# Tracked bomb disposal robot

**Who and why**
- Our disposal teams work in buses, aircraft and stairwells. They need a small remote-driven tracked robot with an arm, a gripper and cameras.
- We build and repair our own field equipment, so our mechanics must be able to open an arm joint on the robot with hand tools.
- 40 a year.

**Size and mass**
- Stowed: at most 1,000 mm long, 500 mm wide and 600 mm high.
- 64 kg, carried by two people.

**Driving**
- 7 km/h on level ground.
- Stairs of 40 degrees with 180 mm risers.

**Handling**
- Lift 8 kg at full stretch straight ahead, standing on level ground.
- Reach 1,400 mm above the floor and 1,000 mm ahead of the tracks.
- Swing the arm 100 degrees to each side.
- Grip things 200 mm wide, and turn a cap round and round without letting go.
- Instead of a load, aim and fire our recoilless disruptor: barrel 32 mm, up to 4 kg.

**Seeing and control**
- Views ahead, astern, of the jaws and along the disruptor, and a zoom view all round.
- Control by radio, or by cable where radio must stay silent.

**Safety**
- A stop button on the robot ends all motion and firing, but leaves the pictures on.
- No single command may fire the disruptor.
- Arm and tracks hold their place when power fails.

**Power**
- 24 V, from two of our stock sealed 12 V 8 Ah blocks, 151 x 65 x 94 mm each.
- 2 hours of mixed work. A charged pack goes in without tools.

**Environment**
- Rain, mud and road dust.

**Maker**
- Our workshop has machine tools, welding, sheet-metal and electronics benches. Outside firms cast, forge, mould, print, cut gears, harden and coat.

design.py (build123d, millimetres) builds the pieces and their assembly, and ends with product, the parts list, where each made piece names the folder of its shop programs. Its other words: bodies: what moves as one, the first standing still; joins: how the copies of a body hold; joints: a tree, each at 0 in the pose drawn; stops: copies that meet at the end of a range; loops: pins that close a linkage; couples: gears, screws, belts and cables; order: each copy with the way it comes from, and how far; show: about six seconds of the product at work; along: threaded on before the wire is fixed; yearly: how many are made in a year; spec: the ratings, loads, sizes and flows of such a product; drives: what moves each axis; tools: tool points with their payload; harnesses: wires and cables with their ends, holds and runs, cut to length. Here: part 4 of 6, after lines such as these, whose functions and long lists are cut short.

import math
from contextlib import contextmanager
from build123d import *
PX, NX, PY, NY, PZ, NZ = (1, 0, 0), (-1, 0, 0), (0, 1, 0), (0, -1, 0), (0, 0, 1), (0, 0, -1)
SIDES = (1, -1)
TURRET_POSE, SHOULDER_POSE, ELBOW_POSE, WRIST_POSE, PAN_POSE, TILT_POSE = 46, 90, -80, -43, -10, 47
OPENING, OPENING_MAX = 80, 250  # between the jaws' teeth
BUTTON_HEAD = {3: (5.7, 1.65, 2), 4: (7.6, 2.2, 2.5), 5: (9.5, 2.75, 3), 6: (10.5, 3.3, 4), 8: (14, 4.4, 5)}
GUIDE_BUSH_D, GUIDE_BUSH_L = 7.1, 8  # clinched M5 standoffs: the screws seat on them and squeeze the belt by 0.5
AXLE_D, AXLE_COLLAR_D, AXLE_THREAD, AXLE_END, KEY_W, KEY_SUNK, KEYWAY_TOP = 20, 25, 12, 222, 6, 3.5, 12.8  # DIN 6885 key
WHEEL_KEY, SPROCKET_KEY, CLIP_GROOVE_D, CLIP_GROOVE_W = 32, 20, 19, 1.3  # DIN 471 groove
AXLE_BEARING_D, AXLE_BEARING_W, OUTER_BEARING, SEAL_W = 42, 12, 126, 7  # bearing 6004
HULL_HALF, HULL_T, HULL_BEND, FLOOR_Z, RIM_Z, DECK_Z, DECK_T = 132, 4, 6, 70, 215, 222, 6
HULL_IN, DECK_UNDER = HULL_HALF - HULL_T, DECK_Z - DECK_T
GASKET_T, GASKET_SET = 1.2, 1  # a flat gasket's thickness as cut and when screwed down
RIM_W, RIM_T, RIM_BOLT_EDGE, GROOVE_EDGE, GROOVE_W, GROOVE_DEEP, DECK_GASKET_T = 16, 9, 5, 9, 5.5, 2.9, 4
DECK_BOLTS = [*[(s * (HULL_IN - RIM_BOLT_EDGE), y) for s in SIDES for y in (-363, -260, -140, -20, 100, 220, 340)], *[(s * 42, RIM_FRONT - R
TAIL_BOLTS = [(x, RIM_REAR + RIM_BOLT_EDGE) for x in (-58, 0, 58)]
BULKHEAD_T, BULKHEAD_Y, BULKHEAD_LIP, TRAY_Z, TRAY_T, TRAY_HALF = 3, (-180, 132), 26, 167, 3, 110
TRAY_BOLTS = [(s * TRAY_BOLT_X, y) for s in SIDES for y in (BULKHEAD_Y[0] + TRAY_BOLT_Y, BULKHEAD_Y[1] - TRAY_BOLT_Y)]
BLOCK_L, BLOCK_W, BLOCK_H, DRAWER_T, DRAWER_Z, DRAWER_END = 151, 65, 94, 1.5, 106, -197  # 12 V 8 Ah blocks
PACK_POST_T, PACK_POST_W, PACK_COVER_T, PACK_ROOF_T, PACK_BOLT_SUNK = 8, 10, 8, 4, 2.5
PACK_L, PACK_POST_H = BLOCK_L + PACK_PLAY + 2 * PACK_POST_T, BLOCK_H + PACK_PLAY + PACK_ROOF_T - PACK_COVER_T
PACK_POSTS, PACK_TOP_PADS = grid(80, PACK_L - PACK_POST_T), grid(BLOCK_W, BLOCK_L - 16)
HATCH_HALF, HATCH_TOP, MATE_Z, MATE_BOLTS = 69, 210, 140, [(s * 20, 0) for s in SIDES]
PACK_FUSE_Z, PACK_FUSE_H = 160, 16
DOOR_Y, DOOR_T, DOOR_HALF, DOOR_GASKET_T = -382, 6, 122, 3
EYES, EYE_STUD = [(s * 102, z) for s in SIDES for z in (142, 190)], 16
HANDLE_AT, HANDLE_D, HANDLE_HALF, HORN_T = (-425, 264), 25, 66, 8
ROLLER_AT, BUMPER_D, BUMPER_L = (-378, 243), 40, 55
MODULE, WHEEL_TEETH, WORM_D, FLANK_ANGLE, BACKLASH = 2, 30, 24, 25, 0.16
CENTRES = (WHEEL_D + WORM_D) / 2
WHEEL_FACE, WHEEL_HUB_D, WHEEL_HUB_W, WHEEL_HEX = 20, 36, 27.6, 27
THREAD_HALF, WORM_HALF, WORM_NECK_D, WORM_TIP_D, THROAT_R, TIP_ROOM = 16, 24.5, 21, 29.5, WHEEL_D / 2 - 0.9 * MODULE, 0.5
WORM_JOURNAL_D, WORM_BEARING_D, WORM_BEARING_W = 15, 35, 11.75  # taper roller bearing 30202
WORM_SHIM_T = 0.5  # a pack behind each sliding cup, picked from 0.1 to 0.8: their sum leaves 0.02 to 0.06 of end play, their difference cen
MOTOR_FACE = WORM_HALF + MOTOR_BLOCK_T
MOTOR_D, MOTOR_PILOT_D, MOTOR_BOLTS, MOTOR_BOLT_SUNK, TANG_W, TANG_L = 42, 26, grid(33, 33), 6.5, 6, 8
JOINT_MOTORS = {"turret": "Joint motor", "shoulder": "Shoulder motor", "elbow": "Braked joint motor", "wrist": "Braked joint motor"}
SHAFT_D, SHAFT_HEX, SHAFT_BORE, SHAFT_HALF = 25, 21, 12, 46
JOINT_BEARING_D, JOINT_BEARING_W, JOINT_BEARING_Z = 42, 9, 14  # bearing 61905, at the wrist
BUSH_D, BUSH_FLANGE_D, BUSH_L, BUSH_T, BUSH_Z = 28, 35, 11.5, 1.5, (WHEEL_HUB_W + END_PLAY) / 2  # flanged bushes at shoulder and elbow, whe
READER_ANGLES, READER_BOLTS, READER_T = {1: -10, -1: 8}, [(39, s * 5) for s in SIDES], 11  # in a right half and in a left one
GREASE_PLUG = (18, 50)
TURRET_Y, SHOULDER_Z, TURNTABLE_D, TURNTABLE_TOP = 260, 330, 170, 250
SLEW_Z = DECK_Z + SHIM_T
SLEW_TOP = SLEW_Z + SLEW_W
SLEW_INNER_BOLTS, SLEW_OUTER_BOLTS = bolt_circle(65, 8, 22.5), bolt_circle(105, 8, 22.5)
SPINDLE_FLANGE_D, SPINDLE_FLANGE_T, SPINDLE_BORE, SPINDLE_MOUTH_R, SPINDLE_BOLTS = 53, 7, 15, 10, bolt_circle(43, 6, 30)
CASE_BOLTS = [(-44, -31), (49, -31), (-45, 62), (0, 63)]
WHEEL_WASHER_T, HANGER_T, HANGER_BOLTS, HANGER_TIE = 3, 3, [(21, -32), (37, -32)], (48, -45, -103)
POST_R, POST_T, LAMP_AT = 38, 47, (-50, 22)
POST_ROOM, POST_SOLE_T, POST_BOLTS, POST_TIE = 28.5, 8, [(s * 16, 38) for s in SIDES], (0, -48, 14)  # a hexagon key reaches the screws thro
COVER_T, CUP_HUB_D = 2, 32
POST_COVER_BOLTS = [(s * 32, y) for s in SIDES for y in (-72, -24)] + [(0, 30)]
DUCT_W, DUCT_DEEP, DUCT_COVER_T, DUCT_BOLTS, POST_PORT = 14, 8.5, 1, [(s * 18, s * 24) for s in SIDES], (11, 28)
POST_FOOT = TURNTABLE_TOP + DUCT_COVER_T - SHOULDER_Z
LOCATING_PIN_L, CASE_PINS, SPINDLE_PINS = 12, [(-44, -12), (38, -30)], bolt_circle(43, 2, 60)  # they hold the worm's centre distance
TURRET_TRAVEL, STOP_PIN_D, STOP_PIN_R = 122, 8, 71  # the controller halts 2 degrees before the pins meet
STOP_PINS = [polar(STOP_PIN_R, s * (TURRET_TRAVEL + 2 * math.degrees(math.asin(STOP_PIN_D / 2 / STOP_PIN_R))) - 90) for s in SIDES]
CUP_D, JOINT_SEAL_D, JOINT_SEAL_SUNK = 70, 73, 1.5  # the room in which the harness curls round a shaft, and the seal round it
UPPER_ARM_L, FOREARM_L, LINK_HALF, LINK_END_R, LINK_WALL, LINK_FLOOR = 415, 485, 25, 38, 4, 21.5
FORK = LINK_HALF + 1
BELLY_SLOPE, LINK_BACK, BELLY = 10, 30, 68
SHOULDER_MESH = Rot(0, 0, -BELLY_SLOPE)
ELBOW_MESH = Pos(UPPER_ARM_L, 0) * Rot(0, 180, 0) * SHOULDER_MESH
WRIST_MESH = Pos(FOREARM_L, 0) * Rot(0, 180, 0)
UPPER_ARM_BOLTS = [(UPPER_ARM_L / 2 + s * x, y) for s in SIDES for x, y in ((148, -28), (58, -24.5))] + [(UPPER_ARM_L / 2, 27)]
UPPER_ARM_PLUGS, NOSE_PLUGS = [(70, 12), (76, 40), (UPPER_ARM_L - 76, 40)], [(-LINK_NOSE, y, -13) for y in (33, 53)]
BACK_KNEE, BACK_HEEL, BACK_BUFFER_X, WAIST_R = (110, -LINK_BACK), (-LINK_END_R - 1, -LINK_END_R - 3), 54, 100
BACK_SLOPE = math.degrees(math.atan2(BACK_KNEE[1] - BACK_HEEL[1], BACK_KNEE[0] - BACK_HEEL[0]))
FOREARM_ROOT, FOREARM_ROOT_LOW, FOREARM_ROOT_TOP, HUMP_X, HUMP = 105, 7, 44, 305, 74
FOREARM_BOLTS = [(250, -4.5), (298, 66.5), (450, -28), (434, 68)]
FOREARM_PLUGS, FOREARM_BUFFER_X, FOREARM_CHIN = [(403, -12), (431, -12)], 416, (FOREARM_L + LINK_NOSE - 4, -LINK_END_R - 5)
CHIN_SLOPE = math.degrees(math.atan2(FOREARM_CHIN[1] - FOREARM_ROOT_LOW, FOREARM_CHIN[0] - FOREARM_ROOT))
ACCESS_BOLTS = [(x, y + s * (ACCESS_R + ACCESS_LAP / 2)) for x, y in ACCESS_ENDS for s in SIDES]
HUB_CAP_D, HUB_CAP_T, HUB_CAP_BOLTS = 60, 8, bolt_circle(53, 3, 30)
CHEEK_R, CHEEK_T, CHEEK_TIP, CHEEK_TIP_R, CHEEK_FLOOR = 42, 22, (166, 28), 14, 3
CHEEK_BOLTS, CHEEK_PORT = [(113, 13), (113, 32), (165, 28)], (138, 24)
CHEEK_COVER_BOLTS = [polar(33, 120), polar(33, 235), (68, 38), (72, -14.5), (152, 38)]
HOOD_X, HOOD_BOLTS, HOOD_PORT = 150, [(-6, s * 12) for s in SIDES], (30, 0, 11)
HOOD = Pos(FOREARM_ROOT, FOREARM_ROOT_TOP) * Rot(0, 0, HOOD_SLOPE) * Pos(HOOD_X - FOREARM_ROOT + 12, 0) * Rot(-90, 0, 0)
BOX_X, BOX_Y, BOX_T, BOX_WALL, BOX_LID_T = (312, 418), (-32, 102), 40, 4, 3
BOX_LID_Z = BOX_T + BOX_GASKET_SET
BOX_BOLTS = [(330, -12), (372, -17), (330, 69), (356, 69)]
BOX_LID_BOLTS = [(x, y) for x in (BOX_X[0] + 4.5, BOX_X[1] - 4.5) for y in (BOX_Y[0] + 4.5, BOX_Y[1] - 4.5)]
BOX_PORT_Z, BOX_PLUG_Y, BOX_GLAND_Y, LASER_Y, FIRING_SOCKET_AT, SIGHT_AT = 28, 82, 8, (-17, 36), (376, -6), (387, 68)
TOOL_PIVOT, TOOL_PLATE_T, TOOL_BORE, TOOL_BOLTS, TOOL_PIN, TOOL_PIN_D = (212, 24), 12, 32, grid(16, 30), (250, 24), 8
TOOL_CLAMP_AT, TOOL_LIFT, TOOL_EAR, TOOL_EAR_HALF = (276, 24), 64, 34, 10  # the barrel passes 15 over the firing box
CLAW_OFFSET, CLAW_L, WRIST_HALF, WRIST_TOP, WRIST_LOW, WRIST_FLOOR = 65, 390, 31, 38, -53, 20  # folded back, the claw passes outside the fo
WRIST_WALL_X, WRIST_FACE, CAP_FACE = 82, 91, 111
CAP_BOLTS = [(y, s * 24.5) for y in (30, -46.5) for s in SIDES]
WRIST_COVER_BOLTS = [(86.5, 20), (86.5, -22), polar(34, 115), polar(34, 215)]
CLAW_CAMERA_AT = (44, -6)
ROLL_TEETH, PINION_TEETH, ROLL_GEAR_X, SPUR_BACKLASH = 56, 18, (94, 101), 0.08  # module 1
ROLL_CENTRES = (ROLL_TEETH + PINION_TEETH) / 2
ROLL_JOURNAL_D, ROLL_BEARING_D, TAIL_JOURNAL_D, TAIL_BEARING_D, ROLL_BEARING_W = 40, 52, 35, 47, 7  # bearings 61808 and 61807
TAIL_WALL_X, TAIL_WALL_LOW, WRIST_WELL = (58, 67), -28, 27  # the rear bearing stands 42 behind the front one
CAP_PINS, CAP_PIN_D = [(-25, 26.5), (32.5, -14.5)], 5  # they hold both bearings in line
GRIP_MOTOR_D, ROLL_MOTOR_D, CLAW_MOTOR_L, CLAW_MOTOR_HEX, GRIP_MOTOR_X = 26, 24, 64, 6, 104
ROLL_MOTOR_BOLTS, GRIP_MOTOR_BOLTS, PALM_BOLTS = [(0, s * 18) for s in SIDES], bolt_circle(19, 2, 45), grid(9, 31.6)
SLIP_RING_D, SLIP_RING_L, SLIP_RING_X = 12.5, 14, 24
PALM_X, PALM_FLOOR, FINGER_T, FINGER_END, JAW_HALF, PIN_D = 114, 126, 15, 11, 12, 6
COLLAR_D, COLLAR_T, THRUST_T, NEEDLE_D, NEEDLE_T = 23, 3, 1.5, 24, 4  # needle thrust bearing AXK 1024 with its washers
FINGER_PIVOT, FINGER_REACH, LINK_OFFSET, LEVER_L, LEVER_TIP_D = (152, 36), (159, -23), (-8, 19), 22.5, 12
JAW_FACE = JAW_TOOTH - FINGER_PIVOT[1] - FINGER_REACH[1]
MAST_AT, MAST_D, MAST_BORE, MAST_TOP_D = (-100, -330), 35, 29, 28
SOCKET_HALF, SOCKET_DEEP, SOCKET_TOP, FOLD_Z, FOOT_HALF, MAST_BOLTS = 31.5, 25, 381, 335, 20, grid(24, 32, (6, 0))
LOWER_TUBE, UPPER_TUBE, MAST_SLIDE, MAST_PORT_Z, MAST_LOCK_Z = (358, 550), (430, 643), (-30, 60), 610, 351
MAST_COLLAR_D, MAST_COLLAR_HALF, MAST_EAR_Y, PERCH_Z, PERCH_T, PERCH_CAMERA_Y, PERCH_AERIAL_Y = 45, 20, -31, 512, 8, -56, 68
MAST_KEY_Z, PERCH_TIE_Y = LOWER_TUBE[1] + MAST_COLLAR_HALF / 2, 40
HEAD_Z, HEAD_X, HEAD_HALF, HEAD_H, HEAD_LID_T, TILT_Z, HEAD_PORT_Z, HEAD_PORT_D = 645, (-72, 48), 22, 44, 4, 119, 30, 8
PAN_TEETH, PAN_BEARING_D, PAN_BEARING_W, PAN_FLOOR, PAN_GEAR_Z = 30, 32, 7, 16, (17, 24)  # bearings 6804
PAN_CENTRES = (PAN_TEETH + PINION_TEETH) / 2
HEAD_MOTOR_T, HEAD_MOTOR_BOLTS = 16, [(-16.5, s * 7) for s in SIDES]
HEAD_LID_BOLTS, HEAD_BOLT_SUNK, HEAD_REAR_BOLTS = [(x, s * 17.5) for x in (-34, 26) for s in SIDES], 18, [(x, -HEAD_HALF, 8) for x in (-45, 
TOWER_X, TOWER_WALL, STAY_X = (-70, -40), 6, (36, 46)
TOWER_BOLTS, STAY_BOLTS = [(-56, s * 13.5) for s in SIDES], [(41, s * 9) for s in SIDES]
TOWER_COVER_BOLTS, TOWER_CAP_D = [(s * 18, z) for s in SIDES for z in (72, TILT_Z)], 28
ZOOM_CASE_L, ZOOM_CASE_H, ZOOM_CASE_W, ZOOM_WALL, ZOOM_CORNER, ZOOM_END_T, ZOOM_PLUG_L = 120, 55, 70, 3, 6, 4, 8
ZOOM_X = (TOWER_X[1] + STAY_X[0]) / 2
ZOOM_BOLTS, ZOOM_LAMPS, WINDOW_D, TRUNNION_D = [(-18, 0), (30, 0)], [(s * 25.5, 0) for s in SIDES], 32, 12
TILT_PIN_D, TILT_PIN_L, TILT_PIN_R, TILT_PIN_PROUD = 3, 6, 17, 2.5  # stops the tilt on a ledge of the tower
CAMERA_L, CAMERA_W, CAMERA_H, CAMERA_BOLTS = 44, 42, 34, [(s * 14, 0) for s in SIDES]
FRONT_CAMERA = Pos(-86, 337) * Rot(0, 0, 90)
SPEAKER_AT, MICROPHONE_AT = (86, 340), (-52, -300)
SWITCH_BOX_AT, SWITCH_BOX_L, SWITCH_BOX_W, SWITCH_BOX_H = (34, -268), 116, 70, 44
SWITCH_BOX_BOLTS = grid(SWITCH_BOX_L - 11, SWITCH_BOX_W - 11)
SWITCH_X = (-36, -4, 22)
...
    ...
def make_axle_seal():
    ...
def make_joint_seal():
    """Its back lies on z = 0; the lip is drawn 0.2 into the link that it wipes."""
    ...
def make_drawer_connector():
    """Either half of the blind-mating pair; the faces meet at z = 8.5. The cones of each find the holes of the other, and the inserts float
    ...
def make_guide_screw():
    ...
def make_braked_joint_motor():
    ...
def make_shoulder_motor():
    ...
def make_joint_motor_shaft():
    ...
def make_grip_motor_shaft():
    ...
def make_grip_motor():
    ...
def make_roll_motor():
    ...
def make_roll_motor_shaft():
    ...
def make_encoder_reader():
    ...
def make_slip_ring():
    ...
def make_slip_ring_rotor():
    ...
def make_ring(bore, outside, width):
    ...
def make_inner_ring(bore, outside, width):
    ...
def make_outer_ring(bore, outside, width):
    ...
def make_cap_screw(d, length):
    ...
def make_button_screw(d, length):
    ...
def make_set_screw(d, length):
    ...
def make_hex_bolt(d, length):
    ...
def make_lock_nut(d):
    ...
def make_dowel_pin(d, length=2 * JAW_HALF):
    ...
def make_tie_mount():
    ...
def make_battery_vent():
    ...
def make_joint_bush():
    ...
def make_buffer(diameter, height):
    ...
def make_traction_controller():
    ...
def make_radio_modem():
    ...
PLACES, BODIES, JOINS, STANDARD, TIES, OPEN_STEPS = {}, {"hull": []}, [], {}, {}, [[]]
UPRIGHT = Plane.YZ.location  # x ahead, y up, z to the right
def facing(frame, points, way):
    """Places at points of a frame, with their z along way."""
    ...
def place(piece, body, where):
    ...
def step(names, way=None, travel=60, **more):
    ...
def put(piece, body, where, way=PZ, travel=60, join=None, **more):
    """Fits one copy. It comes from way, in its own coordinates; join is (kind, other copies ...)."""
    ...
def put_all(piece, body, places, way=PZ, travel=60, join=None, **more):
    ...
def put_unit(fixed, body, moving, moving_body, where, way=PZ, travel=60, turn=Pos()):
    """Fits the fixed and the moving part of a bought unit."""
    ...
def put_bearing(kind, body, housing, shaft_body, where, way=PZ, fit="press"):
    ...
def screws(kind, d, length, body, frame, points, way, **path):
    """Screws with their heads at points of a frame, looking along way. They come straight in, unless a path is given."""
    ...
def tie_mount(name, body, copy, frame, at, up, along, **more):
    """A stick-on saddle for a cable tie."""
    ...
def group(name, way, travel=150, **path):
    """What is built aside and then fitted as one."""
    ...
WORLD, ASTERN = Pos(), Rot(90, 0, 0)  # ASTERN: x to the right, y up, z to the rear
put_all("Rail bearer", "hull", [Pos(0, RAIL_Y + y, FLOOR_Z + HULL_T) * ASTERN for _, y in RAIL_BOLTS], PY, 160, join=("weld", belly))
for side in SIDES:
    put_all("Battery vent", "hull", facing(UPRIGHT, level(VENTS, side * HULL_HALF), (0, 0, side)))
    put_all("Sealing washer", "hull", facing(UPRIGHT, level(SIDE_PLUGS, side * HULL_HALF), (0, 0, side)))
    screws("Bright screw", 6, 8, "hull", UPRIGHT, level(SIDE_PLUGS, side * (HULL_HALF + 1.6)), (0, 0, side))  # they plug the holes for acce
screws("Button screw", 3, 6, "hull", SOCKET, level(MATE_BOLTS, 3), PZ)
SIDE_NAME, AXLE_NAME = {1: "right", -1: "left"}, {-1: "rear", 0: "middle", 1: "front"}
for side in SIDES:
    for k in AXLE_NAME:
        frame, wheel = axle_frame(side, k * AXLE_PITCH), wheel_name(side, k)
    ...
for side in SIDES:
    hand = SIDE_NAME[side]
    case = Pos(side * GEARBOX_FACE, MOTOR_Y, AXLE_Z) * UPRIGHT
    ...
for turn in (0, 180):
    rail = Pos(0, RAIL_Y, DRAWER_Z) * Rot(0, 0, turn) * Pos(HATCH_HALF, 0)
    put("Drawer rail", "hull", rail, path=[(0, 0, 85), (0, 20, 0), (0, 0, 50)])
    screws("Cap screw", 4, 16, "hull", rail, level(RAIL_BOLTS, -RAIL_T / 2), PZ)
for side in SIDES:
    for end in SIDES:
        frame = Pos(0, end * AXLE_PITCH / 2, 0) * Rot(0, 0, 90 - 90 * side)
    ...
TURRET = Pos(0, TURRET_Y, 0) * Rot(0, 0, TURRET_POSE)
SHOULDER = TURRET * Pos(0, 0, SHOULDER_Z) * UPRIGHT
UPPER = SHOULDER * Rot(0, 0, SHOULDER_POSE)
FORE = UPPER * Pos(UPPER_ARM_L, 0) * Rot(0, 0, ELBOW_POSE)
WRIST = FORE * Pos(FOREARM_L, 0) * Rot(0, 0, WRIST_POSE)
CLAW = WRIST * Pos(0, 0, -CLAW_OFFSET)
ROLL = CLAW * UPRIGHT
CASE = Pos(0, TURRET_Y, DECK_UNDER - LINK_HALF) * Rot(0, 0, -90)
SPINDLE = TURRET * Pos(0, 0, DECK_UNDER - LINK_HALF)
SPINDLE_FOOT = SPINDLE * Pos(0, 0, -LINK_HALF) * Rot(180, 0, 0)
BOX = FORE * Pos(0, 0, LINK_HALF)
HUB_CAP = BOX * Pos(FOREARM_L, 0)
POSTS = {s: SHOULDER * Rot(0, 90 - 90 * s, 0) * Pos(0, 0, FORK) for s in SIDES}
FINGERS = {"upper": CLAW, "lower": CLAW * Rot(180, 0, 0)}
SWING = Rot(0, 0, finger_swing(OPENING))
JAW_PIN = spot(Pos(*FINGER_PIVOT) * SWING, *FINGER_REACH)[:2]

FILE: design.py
MESHES = {"turret": CASE, "shoulder": UPPER * SHOULDER_MESH, "elbow": UPPER * ELBOW_MESH, "wrist": FORE * WRIST_MESH}
WORM_WHEELS, WORMS, MOTORS, READERS, CAMERAS, SLIP_RINGS = {}, {}, {}, {}, {}, {}


def fit_reader(joint, body, link, side):
    toward = heading(MESHES[joint] * Rot(0, 0, READER_ANGLES[side]), PX)
    frame = Plane(origin=MESHES[joint].position, x_dir=toward, z_dir=heading(link, (0, 0, side))).location * Pos(0, 0, LINK_FLOOR - READER_T)
    READERS[joint] = put("Encoder reader", body, frame, NZ), frame
    screws("Cap screw", 3, 14, body, frame, level(READER_BOLTS, 0), NZ)


def fit_worm_set(joint, body, wheel_body, wheel, side, join=None):
    """Wheel, worm, blocks and motor are meshed and shimmed on the bench, and go together into the half on the given side."""
    mesh, spinning = MESHES[joint], f"{joint} worm"
    axis = mesh * Pos(0, CENTRES) * Rot(0, 90, 0)
    tooth = heading(mesh.inverse() * wheel, PX)
    spin = Rot(0, 0, 270 + WHEEL_TEETH * (math.degrees(math.atan2(tooth[1], tooth[0])) - 90))
    motor, mouths = JOINT_MOTORS[joint], [axis * Rot(turn, 0, 0) * Pos(0, 0, WORM_HALF) for turn in (0, 180)]
    with group(f"{joint} worm set", heading(wheel, (0, 0, -side)), 80):
        put("Worm motor block", body, mesh * Pos(WORM_HALF, CENTRES))
        put("Worm shim", body, mouths[0] * Pos(0, 0, WORM_BEARING_W), NZ)
        flange = axis * Pos(0, 0, MOTOR_FACE) * Rot(180, 0, 0)
        MOTORS[joint] = *put_unit(motor, body, f"{motor} shaft", spinning, flange, NZ, turn=spin.inverse()), flange
        screws("Cap screw", 4, 20, body, axis, level(MOTOR_BOLTS, WORM_HALF + MOTOR_BOLT_SUNK), NZ)
        with group(f"{joint} worm with bearings", heading(axis, NZ), 60):  # the cones are pressed on first; the cups slide into the blocks
            WORMS[joint] = put("Worm", spinning, axis * spin)
            for mouth in mouths:
                JOINS.append([WORMS[joint], put_bearing("Worm bearing", body, None, spinning, mouth, fit=None), "press"])
        with group(f"{joint} end block", heading(mesh, NX), 30):
            put("Worm end block", body, mesh * Pos(-WORM_HALF, CENTRES) * Rot(0, 0, 180))
            put("Worm shim", body, mouths[1] * Pos(0, 0, WORM_BEARING_W), NZ)
        with group(f"{joint} wheel", heading(mesh, NY), 40):
            WORM_WHEELS[joint] = put("Worm wheel", wheel_body, wheel, join=join)
            put("Encoder ring", wheel_body, wheel * Rot(90 - 90 * side, 0, 0) * Pos(0, 0, WHEEL_FACE / 2), join=("glue", WORM_WHEELS[joint]))


def fit_joint_bearing(half, body, shaft_body, frame):
    """Gives the rings that are tight on the shaft."""
    return [put_bearing("Joint bearing", body, half, shaft_body, frame * Pos(0, 0, JOINT_BEARING_Z), NZ, None if half == "Forearm right-1" else "press")]


def fit_joint_bush(half, body, shaft_body, frame):
    put("Joint bush", body, frame * Pos(0, 0, BUSH_Z), NZ, join=("press", half))
    return []


def fit_link(piece, body, link, side, fit_seat, joints, bolts, ties):
    """The half on the given side takes drives, readers and harness; the other is a bare lid. joints: (joint, shaft, its body, its frame)."""
    base, shafts, outward = put(f"{piece} {SIDE_NAME[side]}", body, link), [], (0, 0, -side)
    for name, at in ties.items():
        tie_mount(name, body, base, link, (*at, side * LINK_FLOOR), outward, PX)
    for joint, shaft, shaft_body, frame in joints:
        rings = fit_seat(base, body, shaft_body, frame * Rot(90 - 90 * side, 0, 0))
        fit_reader(joint, body, link, side)
        shafts.append(put(shaft, shaft_body, frame, outward, join=("press", *rings)))
        fit_worm_set(joint, body, shaft_body, frame, side, ("glue", shafts[-1]))
    with group(f"{body} lid", heading(link, outward), 80):
        lid = put(f"{piece} {SIDE_NAME[-side]}", body, link)
        for (_, _, shaft_body, frame), shaft in zip(joints, shafts):
            JOINS.extend([shaft, ring, "press"] for ring in fit_seat(lid, body, shaft_body, frame * Rot(90 + 90 * side, 0, 0)))
    screws("Cap screw", 4, 30, body, link, level(bolts, 4 - LINK_HALF), NZ)
    for joint, *_ in joints:
        for s in SIDES:
            screws("Set screw", 6, 4, body, MESHES[joint], [(*GREASE_PLUG, s * LINK_HALF)], (0, 0, s))  # they plug the grease holes
    return shafts


def fit_camera(name, body, frame, wall):
    """A small camera on the far side of a wall."""
    CAMERAS[name] = put("Camera", body, frame), frame
    put("Camera window", body, frame * Pos(CAMERA_L / 2 - 2, 0, CAMERA_H / 2) * Rot(0, 90, 0), join=("glue", CAMERAS[name][0]))
    screws("Bright screw", 3, wall + 4 + wall % 2, body, frame, level(CAMERA_BOLTS, -wall), NZ)


def fit_claw(shaft):
    housing = put("Wrist housing", "wrist", CLAW, join=("press", shaft))
    tie_mount("wrist", "wrist", housing, CLAW, (SLIP_RING_X - 4, WRIST_TOP - 4, -16), NY, PX, path=[heading(CLAW, (0, -5, 0)), heading(CLAW, (0, 0, -30))])
    rear = put_bearing("Tail bearing", "wrist", housing, "claw", ROLL * Pos(0, 0, TAIL_WALL_X[1] - ROLL_BEARING_W), fit="glue")
    put_all("Cap pin", "wrist", facing(ROLL, level(CAP_PINS, WRIST_FACE - LOCATING_PIN_L / 2), PZ), join=("press", housing))
    SLIP_RINGS["roll"] = put_unit("Slip ring", "wrist", "Slip ring rotor", "claw", ROLL * Pos(0, 0, SLIP_RING_X), travel=100)
    JOINS.append([SLIP_RINGS["roll"][0], housing, "glue"])
    flange, phase = ROLL * Pos(-ROLL_CENTRES, 0, WRIST_FACE), Rot(0, 0, 180 / PINION_TEETH)
    MOTORS["roll"] = *put_unit("Roll motor", "wrist", "Roll motor shaft", "roll pinion", flange, travel=90, turn=phase), flange
    screws("Button screw", 3, 8, "wrist", flange, level(ROLL_MOTOR_BOLTS, 2), PZ)
    put("Pinion", "roll pinion", ROLL * Pos(-ROLL_CENTRES, 0, ROLL_GEAR_X[0]) * phase, join=("glue", MOTORS["roll"][1]))
    with group("roll spindle", heading(ROLL, PZ), 90):
        spindle, flange = put("Roll spindle", "claw", ROLL, join=("press", rear)), ROLL * Pos(0, 0, GRIP_MOTOR_X)
        MOTORS["grip"] = *put_unit("Grip motor", "claw", "Grip motor shaft", "grip screw", flange, NZ), flange
        screws("Cap screw", 3, 10, "claw", ROLL, level(GRIP_MOTOR_BOLTS, PALM_X - 4), PZ)
    with group("wrist cap", heading(ROLL, PZ), 40):
        cap = put("Wrist cap", "wrist", ROLL)
        JOINS.append([spindle, put_bearing("Roll bearing", "wrist", cap, "claw", ROLL * Pos(0, 0, ROLL_GEAR_X[1] + 1), NZ), "press"])
    screws("Cap screw", 4, 20, "wrist", ROLL, level(CAP_BOLTS, CAP_FACE - 7), PZ)
    with group("fingers", heading(ROLL, PZ), 40):
        palm = put("Palm", "claw", CLAW)
        put("Needle bearing", "claw", ROLL * Pos(0, 0, PALM_X + THRUST_T + COLLAR_T + 0.1), NZ)
        put("Grip screw", "grip screw", ROLL, NZ, 80)
        put("Thrust washer", "claw", ROLL * Pos(0, 0, PALM_X), NZ)
        put("Grip nut", "grip nut", CLAW * Pos(nut_place(OPENING), 0), PX)
        put("Stop washer", "grip screw", ROLL * Pos(0, 0, GRIP_SCREW_END))
        screws("Bright screw", 5, 8, "grip screw", ROLL, [(0, 0, GRIP_SCREW_END + 1)], PZ)
        for name, frame in FINGERS.items():
            for piece, pivot in zip(("lever", "link"), finger_pins(FINGER_PIVOT)):
                step([place(f"Finger {piece}", f"{name} {piece}", frame * Pos(*pivot) * SWING)], heading(frame, PY), 80)
            put_all("Dowel pin", "claw", facing(frame, level(finger_pins(FINGER_PIVOT), -JAW_HALF), PZ), join=("press", palm))
            jaw = put("Jaw", f"{name} jaw", frame * Pos(*JAW_PIN), PX)
            put_all("Dowel pin", f"{name} jaw", facing(frame, level(finger_pins(JAW_PIN), -JAW_HALF), PZ), join=("press", jaw))
            put("Jaw pad", f"{name} jaw", frame * Pos(*JAW_PIN) * Pos(0, JAW_FACE) * Rot(90, 0, 0), travel=20, join=("glue", jaw))
    screws("Cap screw", 4, 20, "claw", ROLL, level(PALM_BOLTS, PALM_FLOOR), PZ)


def fit_forearm():
    shafts = fit_link("Forearm", "forearm", FORE, 1, fit_joint_bearing, [("wrist", "Wrist shaft", "wrist", WRIST)], FOREARM_BOLTS + over_worms(WRIST_MESH), {"hump": (285, 12), "forearm tip": (390, 2)})
    screws("Bright screw", 4, 4, "forearm", FORE, level(FOREARM_PLUGS, BUTTON_HEAD[4][1] - LINK_HALF), NZ)  # they plug the holes for accessories
    chin = FORE * Pos(FOREARM_ROOT, FOREARM_ROOT_LOW) * Rot(0, 0, CHIN_SLOPE)
    put_all("Forearm buffer", "forearm", facing(chin, [(FOREARM_BUFFER_X - FOREARM_ROOT, 0, 0)], NY), join=("glue", "Forearm right-1"))
    put("Hub cap", "forearm", HUB_CAP)
    screws("Button screw", 3, 12, "forearm", HUB_CAP, level(HUB_CAP_BOLTS, HUB_CAP_T), PZ)
    put("Cable gland", "forearm", HUB_CAP * Pos(0, 0, HUB_CAP_T))
    with group("claw", heading(WRIST, NZ), 40):
        fit_claw(*shafts)
    put("Circlip", "wrist", CLAW * Pos(0, 0, WRIST_FLOOR - 1.2), NZ, 70)
    with group("wrist cover", heading(WRIST, NZ), 40):
        put("Wrist cover", "wrist", CLAW * Pos(0, 0, -WRIST_HALF - COVER_T))
        fit_camera("claw", "wrist", CLAW * Pos(*CLAW_CAMERA_AT, -WRIST_HALF - COVER_T) * Rot(180, 0, 0), COVER_T)
    screws("Bright screw", 3, 8, "wrist", CLAW, level(WRIST_COVER_BOLTS, -WRIST_HALF - COVER_T), NZ)
    box = put("Firing box", "forearm", BOX)
    put_all("Sight window", "forearm", facing(BOX, [(BOX_X[1] - 2, SIGHT_AT[1], BOX_LID_Z - CAMERA_H / 2)], PX), travel=20, join=("glue", box))
    screws("Cap screw", 4, 12, "forearm", BOX, level(BOX_BOLTS, BOX_WALL), PZ)
    put_all("Arm socket", "forearm", facing(BOX, [(BOX_X[0], BOX_PLUG_Y, BOX_PORT_Z - 10)], NX))
    put_all("Cable gland", "forearm", facing(BOX, [(BOX_X[1], BOX_GLAND_Y, BOX_PORT_Z)], PX), travel=20)
    put_all("Aiming laser", "forearm", facing(BOX, [(BOX_X[1], y, BOX_PORT_Z) for y in LASER_Y], PX))
    put("Firing box gasket", "forearm", BOX * Pos(0, 0, BOX_T))
    with group("firing box lid", heading(BOX, PZ), 60):
        put("Firing box lid", "forearm", BOX * Pos(0, 0, BOX_LID_Z))
        fit_camera("sight", "forearm", BOX * Pos(*SIGHT_AT, BOX_LID_Z) * Rot(180, 0, 0), BOX_LID_T)
        put("Firing socket", "forearm", BOX * Pos(*FIRING_SOCKET_AT, BOX_LID_Z + BOX_LID_T))
        put("Socket cap", "forearm", BOX * Pos(*FIRING_SOCKET_AT, BOX_LID_Z + BOX_LID_T + 5))
        put("Socket nut", "forearm", BOX * Pos(*FIRING_SOCKET_AT, BOX_LID_Z) * Rot(180, 0, 0))
    screws("Button screw", 3, 10, "forearm", BOX, level(BOX_LID_BOLTS, BOX_LID_Z + BOX_LID_T), PZ)
    put("Tool pin", "forearm", BOX * Pos(*TOOL_PIN, -14), join=("press", "Forearm right-1"))
    with group("tool bracket", heading(BOX, PZ), 60):
        put("Tool plate", "forearm", BOX)
        clamp = BOX * Pos(*TOOL_CLAMP_AT, TOOL_PLATE_T) * UPRIGHT
        put("Tool clamp", "forearm", clamp, PY)
        screws("Cap screw", 5, 16, "forearm", BOX, level(shifted(TOOL_BOLTS, TOOL_CLAMP_AT), 5.5), NZ)
        put_all("Wing screw", "forearm", facing(clamp, [(-TOOL_EAR, TOOL_LIFT + TOOL_EAR_HALF, 0)], PY), travel=30)
    put("Tool washer", "forearm", BOX * Pos(*TOOL_PIVOT, TOOL_PLATE_T + 8))
    screws("Hex bolt", 16, 40, "forearm", BOX, [(*TOOL_PIVOT, TOOL_PLATE_T + 11)], PZ)


def fit_cup(piece, body, where, way, *tight_on):
    """A post or a cheek takes its seal and goes onto the end of a shaft: the left ones are pressed on, the right ones slide."""
    with group(piece.lower(), heading(where, way), 60):
        cup = put(piece, body, where, join=("press", *tight_on))
        put_all("Joint seal", body, facing(where, [Vector(way) * JOINT_SEAL_SUNK], -Vector(way)), join=("glue", cup))
    return cup


def fit_arm():
    """For service the right post, the right cheek and the upper arm's right half come off by their screws, and leave drives and harness in place."""
    shoulder, elbow = fit_link("Upper arm", "upper arm", UPPER, -1, fit_joint_bush, [("shoulder", "Joint shaft", "turret", SHOULDER), ("elbow", "Elbow shaft", "forearm", FORE)],
                               UPPER_ARM_BOLTS + over_worms(SHOULDER_MESH, ELBOW_MESH),
                               {"upper root": (40, -20), "upper middle": (175, -17), "upper far": (295, -17), "upper tip": (UPPER_ARM_L - 40, -20)})
    for side in SIDES:
        screws("Bright screw", 4, 4, "upper arm", UPPER, level(UPPER_ARM_PLUGS, side * LINK_HALF), (0, 0, side))  # they plug the holes for accessories
    put_all("Nose washer", "upper arm", facing(MESHES["elbow"], NOSE_PLUGS, NX))
    screws("Bright screw", 4, 4, "upper arm", MESHES["elbow"] * Pos(-0.8, 0), NOSE_PLUGS, NX)
    base = "glue", "Upper arm left-1"
    put_all("Back buffer", "upper arm", facing(UPPER * Pos(*BACK_KNEE) * Rot(0, 0, BACK_SLOPE), [(BACK_BUFFER_X - BACK_KNEE[0], 0, 0)], NY), join=base)
    put_all("Belly buffer", "upper arm", facing(UPPER * Pos(*waist(BELLY + WAIST_R)), [(0, -WAIST_R, 0)], PY), join=base)
    cheek = fit_cup("Left cheek", "forearm", FORE * Pos(0, 0, -FORK), NZ, elbow)
    tie_mount("cheek", "forearm", cheek, FORE, (99, 22, -FORK - CHEEK_FLOOR), NZ, PX)
    with group("forearm", heading(FORE, PZ), 60):
        fit_forearm()
    fit_cup("Right cheek", "forearm", FORE * Pos(0, 0, FORK), PZ)
    posts = {1: fit_cup("Right post", "turret", POSTS[1], PZ), -1: fit_cup("Left post", "turret", POSTS[-1], PZ, shoulder)}
    for side in SIDES:
        screws("Button screw", 6, 16, "forearm", FORE, level(CHEEK_BOLTS, side * (FORK + CHEEK_FLOOR)), (0, 0, side))
        put_all("Turret lamp", "turret", facing(POSTS[side], [(side * POST_R, *LAMP_AT)], (side, 0, 0)))
        tie_mount(f"{SIDE_NAME[side]} post", "turret", posts[side], POSTS[side], POST_TIE, PZ, PY)
    with group("turntable", NZ, 60):
        table = put("Turntable", "turret", TURRET)
        put_all("Locating pin", "turret", facing(TURRET, level(SPINDLE_PINS, SLEW_TOP + 1 + LOCATING_PIN_L / 2), NZ), join=("press", table))
        put_all("Turret stop pin", "turret", facing(TURRET, level(STOP_PINS, DECK_Z + 1), PZ), NZ, join=("press", table))
        put("Duct cover", "turret", TURRET * Pos(0, 0, TURNTABLE_TOP))
        screws("Button screw", 3, 6, "turret", TURRET, level(DUCT_BOLTS, TURNTABLE_TOP + DUCT_COVER_T), PZ)
    for post in POSTS.values():
        screws("Cap screw", 8, 20, "turret", post, [(x, POST_FOOT + POST_SOLE_T, z) for x, z in POST_BOLTS], PY, path=[heading(post, (0, 22, 0)), heading(post, (0, 0, 30))])
    put("Turret spindle", "turret", SPINDLE, NZ)
    screws("Cap screw", 5, 16, "turret", TURRET, level(SPINDLE_BOLTS, SLEW_TOP + 1 - SPINDLE_FLANGE_T), NZ)
    put_unit("Slew bearing outer ring", "turret", "Slew bearing inner ring", "hull", TURRET * Pos(0, 0, SLEW_Z), NZ, 90, Rot(0, 0, -TURRET_POSE))
    screws("Cap screw", 5, 20, "turret", TURRET, level(SLEW_OUTER_BOLTS, SLEW_Z + 5.4), NZ)

def close_arm():
    """The covers go on once the harness is drawn through."""
    hood = put("Cable hood", "forearm", FORE * HOOD)
    put_all("Wide grommet", "forearm", facing(FORE * HOOD, [HOOD_PORT], PX), travel=20, join=("glue", hood))
    screws("Cap screw", 4, 25, "forearm", FORE * HOOD, level(HOOD_BOLTS, 20), PZ)
    put_all("Arm plug", "forearm", facing(BOX, [(BOX_X[0] - 5, BOX_PLUG_Y, BOX_PORT_Z - 10)], NX), travel=20)
    put("Forearm cover", "forearm", FORE * Pos(0, 0, -LINK_HALF - COVER_T), NZ)
    screws("Button screw", 3, 5, "forearm", FORE, level(ACCESS_BOLTS, -LINK_HALF - COVER_T), NZ)
    for side in SIDES:
        put("Post cover", "turret", POSTS[side] * Pos(0, 0, POST_T))
        screws("Button screw", 3, 8, "turret", POSTS[side], level(POST_COVER_BOLTS, POST_T + COVER_T), PZ)
        put("Cheek cover", "forearm", FORE * Pos(0, 0, side * (FORK + CHEEK_T + COVER_T / 2)), (0, 0, side))
        screws("Button screw", 3, 8, "forearm", FORE, level(CHEEK_COVER_BOLTS, side * (FORK + CHEEK_T + COVER_T)), (0, 0, side))


# ---- The electronics tray
TRAY, BOARD_Z = Pos(0, 0, TRAY_Z), TRAY_Z + STANDOFF_L
with group("electronics", PZ, 80):
    tray = put("Electronics tray", "hull", TRAY)
    for board, (centre, _, _) in BOARDS.items():
        put_all("Standoff", "hull", facing(TRAY, level(shifted(board_holes(board), centre), 0), PZ), NZ, join=("press", tray))  # self-clinching
        put(board, "hull", Pos(*centre, BOARD_Z))
        screws("Button screw", 3, 6, "hull", Pos(*centre, BOARD_Z), level(board_holes(board), BOARD_T), PZ)
    for unit, centre, bolts in (("Traction controller", CONTROLLER_AT, CONTROLLER_BOLTS), ("Radio modem", MODEM_AT, MODEM_BOLTS)):
        put(unit, "hull", TRAY * Pos(*centre, TRAY_T))
        screws("Button screw", 3, 8, "hull", TRAY * Pos(*centre, TRAY_T), level(bolts, 4), PZ)
screws("Button screw", 3, 8, "hull", TRAY, level(TRAY_BOLTS, TRAY_T), PZ)

# ---- Mast and camera head
MAST, DECK = Pos(*MAST_AT), Pos(0, 0, DECK_Z)
HEAD = MAST * Pos(0, 0, HEAD_Z) * Rot(0, 0, PAN_POSE)
ZOOM = HEAD * Pos(ZOOM_X, 0, TILT_Z) * Rot(TILT_POSE - 90, 0, 0) * Rot(0, 0, 180)
MAST_COLLAR = MAST * Pos(0, 0, LOWER_TUBE[1])
AERIAL_ARM = Pos(AERIAL_AT[0] + AERIAL_POST_HALF, AERIAL_AT[1], AERIAL_PIVOT_Z) * Rot(AERIAL_LEAN, 0, 0)
SEALED = DECK * Pos(0, 0, GASKET_SET)
SWITCH_BOX, SWITCHES = SEALED * Pos(*SWITCH_BOX_AT), ("Stop button", "Arming switch", "Power switch")


def fit_yoke():
    case = put("Zoom case", "camera", ZOOM)
    put_all("Tilt pin", "camera", facing(ZOOM, [(ZOOM_CASE_W / 2 + TILT_PIN_PROUD - TILT_PIN_L, TILT_PIN_R, 0)], PX), join=("press", case))
    with group("camera block", heading(ZOOM, PZ), 130):
        tie_mount("zoom case", "camera", put("Zoom camera", "camera", ZOOM), ZOOM, (-19, 0, 15), NX, PZ)
    screws("Button screw", 3, 8, "camera", ZOOM, [(x, -ZOOM_CASE_H / 2, z) for z, x in ZOOM_BOLTS], NY)
    front = ZOOM * Pos(0, 0, ZOOM_CASE_L / 2)
    bezel = put("Zoom bezel", "camera", front)
    put("Zoom window", "camera", front * Pos(0, 0, ZOOM_END_T - 3), join=("glue", bezel))
    put_all("Zoom lamp", "camera", facing(front, level(ZOOM_LAMPS, -6), PZ), join=("glue", bezel))
    put("Zoom back", "camera", ZOOM * Rot(0, 180, 0) * Pos(0, 0, ZOOM_CASE_L / 2))
    for s in SIDES:
        screws("Button screw", 3, 8, "camera", ZOOM, [(0, s * ZOOM_CASE_H / 2, end * (ZOOM_CASE_L - ZOOM_PLUG_L) / 2) for end in SIDES], (0, s, 0))
    with group("tilt tower", heading(HEAD, NX), 40):
        put("Tilt tower", "head", HEAD)
        face = HEAD * Plane(origin=(TOWER_X[1] - TOWER_WALL, 0, TILT_Z), x_dir=PZ, z_dir=PX).location
        MOTORS["tilt"] = *put_unit("Head motor", "head", "Head motor shaft", "camera", face, NZ, turn=Rot(0, 0, TILT_POSE)), face
        JOINS.append([MOTORS["tilt"][1], case, "glue"])
        screws("Cap screw", 3, 20, "head", face, level(HEAD_MOTOR_BOLTS, -HEAD_MOTOR_T), NZ)
    with group("tilt stay", heading(HEAD, PX), 40):
        stay = put("Tilt stay", "head", HEAD)
        trunnion = put("Tilt trunnion", "head", HEAD * Pos(0, 0, TILT_Z) * UPRIGHT, NZ, join=("press", stay))
        put_all("Small grommet", "head", facing(HEAD, [(STAY_X[1], 0, TILT_Z)], PX), join=("glue", trunnion))
    put("Pan lid", "head", HEAD * Pos(0, 0, HEAD_H), NZ)
    screws("Button screw", 4, 10, "head", HEAD, level(TOWER_BOLTS + STAY_BOLTS, HEAD_H), NZ)


def fit_head():
    housing = put("Pan housing", "head", HEAD)
    put_all("Small grommet", "head", facing(HEAD, [(HEAD_X[1], 0, HEAD_PORT_Z)], PX), join=("glue", housing))
    rings = [put_bearing("Pan bearing", "head", housing, "mast top", HEAD * Pos(0, 0, z), NZ) for z in (PAN_BEARING_W, 0)]
    spigot = put("Pan spigot", "mast top", HEAD, join=("press", *rings))
    put("Circlip", "mast top", HEAD * Pos(0, 0, -1.2), NZ)
    SLIP_RINGS["pan"] = put_unit("Slip ring", "mast top", "Slip ring rotor", "head", HEAD * Pos(0, 0, PAN_GEAR_Z[1]))
    JOINS.append([SLIP_RINGS["pan"][0], spigot, "glue"])
    face, phase = HEAD * Pos(-PAN_CENTRES, 0, PAN_GEAR_Z[1] + 1) * Rot(180, 0, 0), Rot(0, 0, 180 / PINION_TEETH)
    with group("pan drive", PZ, 50):
        MOTORS["pan"] = *put_unit("Head motor", "head", "Head motor shaft", "pan pinion", face, turn=phase), face
        put("Pinion", "pan pinion", face * Pos(0, 0, 1) * phase, join=("glue", MOTORS["pan"][1]))
    screws("Button screw", 3, 20, "head", face, level(HEAD_MOTOR_BOLTS, -HEAD_MOTOR_T), NZ)
    with group("yoke", PZ, 60):
        fit_yoke()
    screws("Cap screw", 3, 30, "head", HEAD, level(HEAD_LID_BOLTS, HEAD_BOLT_SUNK), NZ)
    screws("Bright screw", 3, 4, "head", HEAD, HEAD_REAR_BOLTS, NY)  # they plug the holes for accessories
    cover = HEAD * Pos(TOWER_X[0] - COVER_T, 0, 0) * UPRIGHT
    put("Tower cover", "head", cover, NZ)
    screws("Bright screw", 3, 8, "head", cover, level(TOWER_COVER_BOLTS, 0), NZ)
    put("Tower cap", "head", cover * Pos(0, TILT_Z, -COVER_T), NZ)
    screws("Bright screw", 3, 6, "head", cover, [(0, TILT_Z, -COVER_T)], NZ)


def fit_mast():
    put("Mast socket", "hull", MAST)
    foot = put("Mast foot", "mast", MAST, travel=80)
    put_all("Mast pivot", "mast", facing(MAST, [(FOOT_HALF, 0, FOLD_Z)], PX))
    put_all("Fold knob", "mast", facing(MAST, [(-SOCKET_HALF, 0, FOLD_Z)], NX))
    put_all("Plumb knob", "plumb knob", facing(MAST, [(0, -SOCKET_DEEP - 3, MAST_LOCK_Z)], NY))
    tube = put("Lower mast tube", "mast", MAST, join=("glue", foot))
    perch = put("Mast perch", "mast", MAST * Pos(0, 0, PERCH_Z))
    tie_mount("perch", "mast", perch, MAST, (0, PERCH_TIE_Y, PERCH_Z + PERCH_T), PZ, PX)
    screws("Set screw", 5, 8, "mast", MAST, [(-MAST_D / 2 - 8, 0, PERCH_Z + PERCH_T / 2)], NX)
    fit_camera("rear", "mast", MAST * Pos(0, PERCH_CAMERA_Y, PERCH_Z) * Rot(0, 0, -90) * Rot(180, 0, 0), PERCH_T)
    put("Video aerial", "mast", MAST * Pos(0, PERCH_AERIAL_Y, PERCH_Z + PERCH_T))
    put("Mast collar", "mast", MAST_COLLAR, join=("clamp", tube))
    screws("Cap screw", 6, 20, "mast", MAST_COLLAR, [(-11, MAST_EAR_Y, -MAST_COLLAR_HALF / 2)], NX)
    put("Upper mast tube", "mast top", MAST, travel=160)
    screws("Set screw", 5, 12, "mast", MAST, [(MAST_TOP_D / 2 + 10, 0, MAST_KEY_Z)], PX)
    put_all("Grommet", "mast top", facing(MAST, [(0, MAST_TOP_D / 2, MAST_PORT_Z)], PY), join=("glue", "Upper mast tube-1"))
    put("Grommet", "mast", MAST * Pos(0, PERCH_CAMERA_Y, PERCH_Z + PERCH_T), join=("glue", perch))
    put_all("Collar knob", "mast", facing(MAST_COLLAR, [(-11, MAST_EAR_Y, MAST_COLLAR_HALF / 2)], NX))
    with group("camera head", PZ, 60):
        fit_head()
    screws("Set screw", 5, 6, "mast top", MAST, [(0.1 - AXLE_D / 2 - 6, 0, UPPER_TUBE[1] - 10)], NX)


# ---- The deck is built up with all that stands on it, and then closes the hull
put("Deck gasket", "hull", Pos(0, 0, DECK_UNDER - GROOVE_DEEP))
with group("deck", PZ, 150):
    with group("arm", None):
        fit_arm()
    put("Slew shim", "hull", Pos(0, TURRET_Y, DECK_Z), NZ, 90)
    deck = put("Deck", "hull", Pos(0, 0, DECK_UNDER), NZ, 90)
    for name, at in DECK_TIES.items():
        tie_mount(name, "hull", deck, WORLD, (*at, DECK_UNDER), NZ, PX if name == "deck nose" else PY)
    screws("Sunk screw", 5, 20, "hull", Pos(0, TURRET_Y), level(SLEW_INNER_BOLTS, DECK_UNDER), NZ)
    put("Deck stop pin", "hull", Pos(0, TURRET_Y - STOP_PIN_R, DECK_UNDER), NZ, join=("press", deck))
    put_all("Locating pin", "hull", facing(CASE, level(CASE_PINS, LINK_HALF + DECK_T), NZ), join=("press", deck))
    put("Turret case top", "hull", CASE, NZ, 80)
    fit_reader("turret", "hull", CASE, 1)
    fit_worm_set("turret", "hull", "turret", SPINDLE, 1)
    put("Spindle washer", "turret", SPINDLE * Pos(0, 0, -JOINT_BEARING_Z - WHEEL_WASHER_T), NZ)
    put("Circlip", "turret", SPINDLE * Pos(0, 0, -JOINT_BEARING_Z - WHEEL_WASHER_T - 1.2), NZ)
    put("Turret case bottom", "hull", CASE, NZ)
    screws("Cap screw", 5, 55, "hull", CASE, level(CASE_BOLTS, -LINK_HALF), NZ)
    spindle_grommet = put("Spindle grommet", "turret", SPINDLE_FOOT, join=("press", "Turret spindle-1"))
    hanger = put("Harness hanger", "hull", CASE, NZ)
    screws("Button screw", 4, 10, "hull", CASE, level(HANGER_BOLTS, -LINK_HALF - HANGER_T), NZ)
    tie_mount("hanger", "hull", hanger, CASE, HANGER_TIE, PY, NX)
    close_arm()
    DECK_GLANDS = {name: put("Cable gland" if name == "mast" else "Small cable gland", "hull", DECK * Pos(*at)) for name, at in GLANDS.items()}
    put("Microphone", "hull", DECK * Pos(*MICROPHONE_AT))
    with group("mast", PZ, 20):
        fit_mast()
    screws("Button screw", 6, 16, "hull", MAST, level(MAST_BOLTS, DECK_UNDER), NZ)
    put("Switch box gasket", "hull", DECK * Pos(*SWITCH_BOX_AT))
    with group("switch box", PZ, 40):
        put("Switch box", "hull", SWITCH_BOX)
        for switch, x in zip(SWITCHES, SWITCH_X):
            put(switch, "hull", SWITCH_BOX * Pos(x, 0, SWITCH_BOX_H))
        tether_socket, charge_socket = [put(socket, "hull", where) for socket, where in zip(("Tether socket", "Charging socket"), facing(SWITCH_BOX, BOX_SOCKETS, NY))]
        put_all("Socket cap", "hull", facing(SWITCH_BOX * Pos(0, -5), BOX_SOCKETS, NY))
        put_all("Breather", "hull", facing(SWITCH_BOX, [BREATHER_AT], PX))
    screws("Cap screw", 4, 12, "hull", SWITCH_BOX, level(SWITCH_BOX_BOLTS, -DECK_T - GASKET_SET), NZ)
    put("Aerial post", "hull", DECK * Pos(*AERIAL_AT))
    screws("Cap screw", 5, 16, "hull", DECK * Pos(*AERIAL_AT), level(AERIAL_BOLTS, -DECK_T), NZ)
    put("Aerial arm", "hull", AERIAL_ARM, PX)
    put_all("Aerial knob", "hull", facing(AERIAL_ARM, [(-2 * AERIAL_POST_HALF, 0, 0)], NX))
    put("Whip aerial", "hull", AERIAL_ARM * Pos(11, 0, AERIAL_ARM_L))
    put("Sender gasket", "hull", DECK * Pos(*SENDER_AT))
    put("Video sender", "hull", SEALED * Pos(*SENDER_AT))
    screws("Cap screw", 4, 12, "hull", DECK * Pos(*SENDER_AT), level(SENDER_BOLTS, -DECK_T), NZ)
    put("Arm rest", "hull", DECK * Pos(*REST_AT))
    screws("Button screw", 6, 20, "hull", DECK, [(*REST_AT, -DECK_T)], NZ)
    put("Camera gasket", "hull", DECK * FRONT_CAMERA)
    fit_camera("front", "hull", SEALED * FRONT_CAMERA, DECK_T + GASKET_SET)
    put("Speaker", "hull", DECK * Pos(*SPEAKER_AT))
for bolt in DECK_BOLTS:
    screws("Button screw", 5, 16, "hull", DECK, [(*bolt, 0)], PZ)
screws("Button screw", 5, 12, "hull", DECK, level(TAIL_BOLTS, 0), PZ)


# ---- The battery drawer slides in from the rear
DOOR, PLUG = Pos(0, DOOR_Y, 0) * ASTERN, Pos(0, DRAWER_END, MATE_Z) * Rot(-90, 0, 0)
PACK = Pos(0, DOOR_Y + PACK_L / 2, DRAWER_Z + DRAWER_T)
BLOCKS = [PACK * Pos(s * (BLOCK_W / 2 + 0.2), PACK_POST_T - PACK_L / 2) for s in SIDES]
PACK_FUSE = Pos(0, BLOCKS[0].position.Y + BLOCK_L, PACK_FUSE_Z)
with group("battery drawer", NY, 220):
    door = put("Battery door", "hull", DOOR)
    drawer = put("Battery tray", "hull", Pos(0, DOOR_Y, DRAWER_Z), PY, join=("weld", door))
    pack_posts = put_all("Pack post", "hull", [PACK * Pos(*at) * ASTERN for at in PACK_POSTS], PY, 130, join=("weld", drawer))
    put_all("Handle horn", "hull", [Pos(s * (HANDLE_HALF + HORN_T / 2), 0, 0) * UPRIGHT for s in SIDES], NX, join=("weld", door))
    put("Door gasket", "hull", DOOR * Pos(0, 0, -DOOR_GASKET_T), NZ, 220, join=("glue", door))
    put_all("Door spacer", "hull", facing(DOOR, level(EYES, 0), NZ), join=("glue", door))
    put("Handle", "hull", UPRIGHT * Pos(*HANDLE_AT), PY)
    for side in SIDES:
        screws("Hex bolt", 8, 20, "hull", WORLD, [(side * (HANDLE_HALF + HORN_T), *HANDLE_AT)], (side, 0, 0))
        put_all("Tail bumper", "hull", facing(WORLD, [(side * (HANDLE_HALF + HORN_T), *ROLLER_AT)], (side, 0, 0)))
        put_all("Bumper washer", "hull", facing(WORLD, [(side * (HANDLE_HALF + HORN_T + BUMPER_L - 5), *ROLLER_AT)], (side, 0, 0)))
        screws("Cap screw", 8, 60, "hull", WORLD, [(side * (HANDLE_HALF + HORN_T + BUMPER_L - 3.4), *ROLLER_AT)], (side, 0, 0))
    put_all("Clinch nut", "hull", facing(PLUG, level(MATE_BOLTS, -DRAWER_T), NZ), join=("press", drawer))
    pack_plug = put("Drawer connector", "hull", PLUG)
    screws("Button screw", 3, 6, "hull", PLUG, level(MATE_BOLTS, 3), PZ)
    for post, (x, y) in zip(pack_posts, PACK_POSTS):
        if y > 0:
            put("Pack pad", "hull", PACK * Pos(x, y - PACK_POST_T / 2, BLOCK_H / 3) * ASTERN * Rot(0, 0, 90), join=("glue", post))
    blocks = put_all("Battery block", "hull", BLOCKS, travel=180)
    pack_fuse = put("Pack fuse", "hull", PACK_FUSE, PY, join=("glue", *blocks))
    top_pads = put_all("Pack pad", "hull", [PACK * Pos(*at, BLOCK_H) for at in PACK_TOP_PADS])  # sticky side up
    put("Pack cover", "hull", PACK * Pos(0, 0, PACK_POST_H), travel=90, join=("glue", *top_pads))
    screws("Button screw", 4, 12, "hull", PACK, level(PACK_POSTS, PACK_POST_H + PACK_COVER_T - PACK_BOLT_SUNK), PZ)
put_all("Eye screw", "hull", [DOOR * Pos(x, z, DOOR_T) for x, z in EYES])


def copies(piece, part):
    return [where * part for where in PLACES[piece]]


if __name__ == "__main__":
    assembly = Compound(children=[
        *copies("Hull belly", make_hull_belly()),  # Hull belly
        *copies("Hull side", make_hull_side()),  # Hull side
        *copies("Rear wall", make_rear_wall()),  # Rear wall
        *copies("Motor pad", make_motor_pad()),  # Motor pad
        *copies("Bulkhead", make_bulkhead()),  # Bulkhead
        *copies("Rail bearer", make_rail_bearer()),  # Rail bearer
        *copies("Hull rim", make_hull_rim()),  # Hull rim
        *copies("Battery vent", make_battery_vent()),  # Battery vent
        *copies("Bright screw M6x8", make_button_screw(6, 8)),  # Bright screw M6x8
        *copies("Drawer connector", make_drawer_connector()),  # Drawer connector
        *copies("Button screw M3x6", make_button_screw(3, 6)),  # Button screw M3x6
        *copies("Axle housing", make_axle_housing()),  # Axle housing
        *copies("Axle bearing outer ring", make_outer_ring(AXLE_D, AXLE_BEARING_D, AXLE_BEARING_W)),  # Axle bearing outer ring
        *copies("Axle bearing inner ring", make_inner_ring(AXLE_D, AXLE_BEARING_D, AXLE_BEARING_W)),  # Axle bearing inner ring
        *copies("Axle seal", make_axle_seal()),  # Axle seal
        *copies("Button screw M5x12", make_button_screw(5, 12)),  # Button screw M5x12
        *copies("Drive axle", make_drive_axle()),  # Drive axle
        *copies("Circlip", make_circlip()),  # Circlip
        *copies("Sprocket key", make_key(SPROCKET_KEY)),  # Sprocket key
        *copies("Axle sprocket", make_axle_sprocket()),  # Axle sprocket
        *copies("Set screw M5x8", make_set_screw(5, 8)),  # Set screw M5x8
        *copies("Idler axle", make_idler_axle()),  # Idler axle
        *copies("Tension housing", make_tension_housing()),  # Tension housing
        *copies("Tension gasket", make_tension_gasket()),  # Tension gasket
        *copies("Sealing washer", make_ring(6.4, 14, 1.6)),  # Sealing washer
        *copies("Hex bolt M6x16", make_hex_bolt(6, 16)),  # Hex bolt M6x16
        *copies("Hex bolt M6x45", make_hex_bolt(6, 45)),  # Hex bolt M6x45
        *copies("Right traction motor", make_right_traction_motor()),  # Right traction motor
        *copies("Right traction shaft", make_traction_shaft()),  # Right traction shaft
        *copies("Motor bracket", make_motor_bracket()),  # Motor bracket
        *copies("Button screw M6x12", make_button_screw(6, 12)),  # Button screw M6x12
        *copies("Motor sprocket", make_motor_sprocket()),  # Motor sprocket
        *copies("Set screw M5x6", make_set_screw(5, 6)),  # Set screw M5x6
        *copies("Slot washer", make_ring(6.4, 12, 1.6)),  # Slot washer
        *copies("Cap screw M6x12", make_cap_screw(6, 12)),  # Cap screw M6x12
        *copies("Motor chain", make_motor_chain()),  # Motor chain
        *copies("Left traction motor", make_left_traction_motor()),  # Left traction motor
        *copies("Left traction shaft", make_traction_shaft()),  # Left traction shaft
        *copies("Drawer rail", make_drawer_rail()),  # Drawer rail
        *copies("Cap screw M4x16", make_cap_screw(4, 16)),  # Cap screw M4x16
        *copies("Skid", make_skid()),  # Skid
        *copies("Skid gusset", make_skid_gusset()),  # Skid gusset
        *copies("Bright screw M4x8", make_button_screw(4, 8)),  # Bright screw M4x8
        *copies("Wheel key", make_key(WHEEL_KEY)),  # Wheel key
        *copies("Notched tyre", make_notched_tyre()),  # Notched tyre
        *copies("Wheel half", make_wheel_half()),  # Wheel half
        *copies("Wheel hub", make_wheel_hub()),  # Wheel hub
        *copies("Wheel nut", make_lock_nut(6)),  # Wheel nut
        *copies("Axle washer", make_ring(13, 30, 6)),  # Axle washer
        *copies("Axle nut", make_lock_nut(AXLE_THREAD)),  # Axle nut
        *copies("Tyre", make_tyre()),  # Tyre
        *copies("Track guide", make_track_guide()),  # Track guide
        *copies("Guide bush", make_ring(5, GUIDE_BUSH_D, GUIDE_BUSH_L)),  # Guide bush
        *copies("Track cord", make_track_cord()),  # Track cord
        *copies("Track", make_track()),  # Track
        *copies("Track washer", make_ring(5.3, 15, 1)),  # Track washer
        *copies("Bright screw M5x10", make_button_screw(5, 10)),  # Bright screw M5x10
        *copies("Guide screw", make_guide_screw()),  # Guide screw
        *copies("Electronics tray", make_electronics_tray()),  # Electronics tray
        *copies("Standoff", make_ring(3, CLINCH_SEAT, STANDOFF_L)),  # Standoff
        *copies("Control board", make_control_board()),  # Control board
        *copies("Drive board", make_drive_board()),  # Drive board
        *copies("Power board", make_power_board()),  # Power board
        *copies("Traction controller", make_traction_controller()),  # Traction controller
        *copies("Button screw M3x8", make_button_screw(3, 8)),  # Button screw M3x8
        *copies("Radio modem", make_radio_modem()),  # Radio modem
        *copies("Deck gasket", make_deck_gasket()),  # Deck gasket
        *copies("Upper arm right", make_upper_arm_right()),  # Upper arm right
        *copies("Joint bush", make_joint_bush()),  # Joint bush
        *copies("Joint bearing outer ring", make_outer_ring(SHAFT_D, JOINT_BEARING_D, JOINT_BEARING_W)),  # Joint bearing outer ring
        *copies("Joint bearing inner ring", make_inner_ring(SHAFT_D, JOINT_BEARING_D, JOINT_BEARING_W)),  # Joint bearing inner ring
        *copies("Encoder reader", make_encoder_reader()),  # Encoder reader
        *copies("Cap screw M3x14", make_cap_screw(3, 14)),  # Cap screw M3x14
        *copies("Joint shaft", make_joint_shaft()),  # Joint shaft
        *copies("Elbow shaft", make_elbow_shaft()),  # Elbow shaft
        *copies("Worm motor block", make_worm_motor_block()),  # Worm motor block
        *copies("Worm shim", make_ring(25, WORM_BEARING_D - 0.1, WORM_SHIM_T)),  # Worm shim
        *copies("Worm bearing outer ring", make_outer_ring(WORM_JOURNAL_D, WORM_BEARING_D, WORM_BEARING_W)),  # Worm bearing outer ring
        *copies("Worm bearing inner ring", make_inner_ring(WORM_JOURNAL_D, WORM_BEARING_D, WORM_BEARING_W)),  # Worm bearing inner ring
        *copies("Shoulder motor", make_shoulder_motor()),  # Shoulder motor
        *copies("Shoulder motor shaft", make_joint_motor_shaft()),  # Shoulder motor shaft
        *copies("Cap screw M4x20", make_cap_screw(4, 20)),  # Cap screw M4x20
        *copies("Worm", make_worm()),  # Worm
        *copies("Worm end block", make_worm_end_block()),  # Worm end block
        *copies("Worm wheel", make_worm_wheel()),  # Worm wheel
        *copies("Encoder ring", make_ring(WHEEL_HUB_D + 0.1, 52, 3.5)),  # Encoder ring
        *copies("Braked joint motor", make_braked_joint_motor()),  # Braked joint motor
        *copies("Braked joint motor shaft", make_joint_motor_shaft()),  # Braked joint motor shaft
        *copies("Upper arm left", make_upper_arm_left()),  # Upper arm left
        *copies("Tie mount", make_tie_mount()),  # Tie mount
        *copies("Cap screw M4x30", make_cap_screw(4, 30)),  # Cap screw M4x30
        *copies("Set screw M6x4", make_set_screw(6, 4)),  # Set screw M6x4
        *copies("Bright screw M4x4", make_button_screw(4, 4)),  # Bright screw M4x4
        *copies("Nose washer", make_ring(4.3, 9, 0.8)),  # Nose washer
        *copies("Back buffer", make_buffer(20, 15)),  # Back buffer
        *copies("Belly buffer", make_buffer(11, 10)),  # Belly buffer
        *copies("Right cheek", make_right_cheek()),  # Right cheek
        *copies("Joint seal", make_joint_seal()),  # Joint seal
        *copies("Forearm right", make_forearm_right()),  # Forearm right
        *copies("Wrist shaft", make_wrist_shaft()),  # Wrist shaft
        *copies("Forearm left", make_forearm_left()),  # Forearm left
        *copies("Forearm buffer", make_buffer(20, 8)),  # Forearm buffer
        *copies("Hub cap", make_hub_cap()),  # Hub cap
        *copies("Button screw M3x12", make_button_screw(3, 12)),  # Button screw M3x12
        *copies("Wrist housing", make_wrist_housing()),  # Wrist housing
        *copies("Tail bearing outer ring", make_outer_ring(TAIL_JOURNAL_D, TAIL_BEARING_D, ROLL_BEARING_W)),  # Tail bearing outer ring
        *copies("Tail bearing inner ring", make_inner_ring(TAIL_JOURNAL_D, TAIL_BEARING_D, ROLL_BEARING_W)),  # Tail bearing inner ring
        *copies("Cap pin", make_dowel_pin(CAP_PIN_D, LOCATING_PIN_L)),  # Cap pin

        *copies("Slip ring", make_slip_ring()),  # Slip ring
        *copies("Slip ring rotor", make_slip_ring_rotor()),  # Slip ring rotor
        *copies("Roll motor", make_roll_motor()),  # Roll motor
        *copies("Roll motor shaft", make_roll_motor_shaft()),  # Roll motor shaft
        *copies("Pinion", make_pinion()),  # Pinion
        *copies("Roll spindle", make_roll_spindle()),  # Roll spindle
        *copies("Grip motor", make_grip_motor()),  # Grip motor
        *copies("Grip motor shaft", make_grip_motor_shaft()),  # Grip motor shaft
        *copies("Cap screw M3x10", make_cap_screw(3, 10)),  # Cap screw M3x10
        *copies("Wrist cap", make_wrist_cap()),  # Wrist cap
        *copies("Roll bearing outer ring", make_outer_ring(ROLL_JOURNAL_D, ROLL_BEARING_D, ROLL_BEARING_W)),  # Roll bearing outer ring
        *copies("Roll bearing inner ring", make_inner_ring(ROLL_JOURNAL_D, ROLL_BEARING_D, ROLL_BEARING_W)),  # Roll bearing inner ring
        *copies("Palm", make_palm()),  # Palm
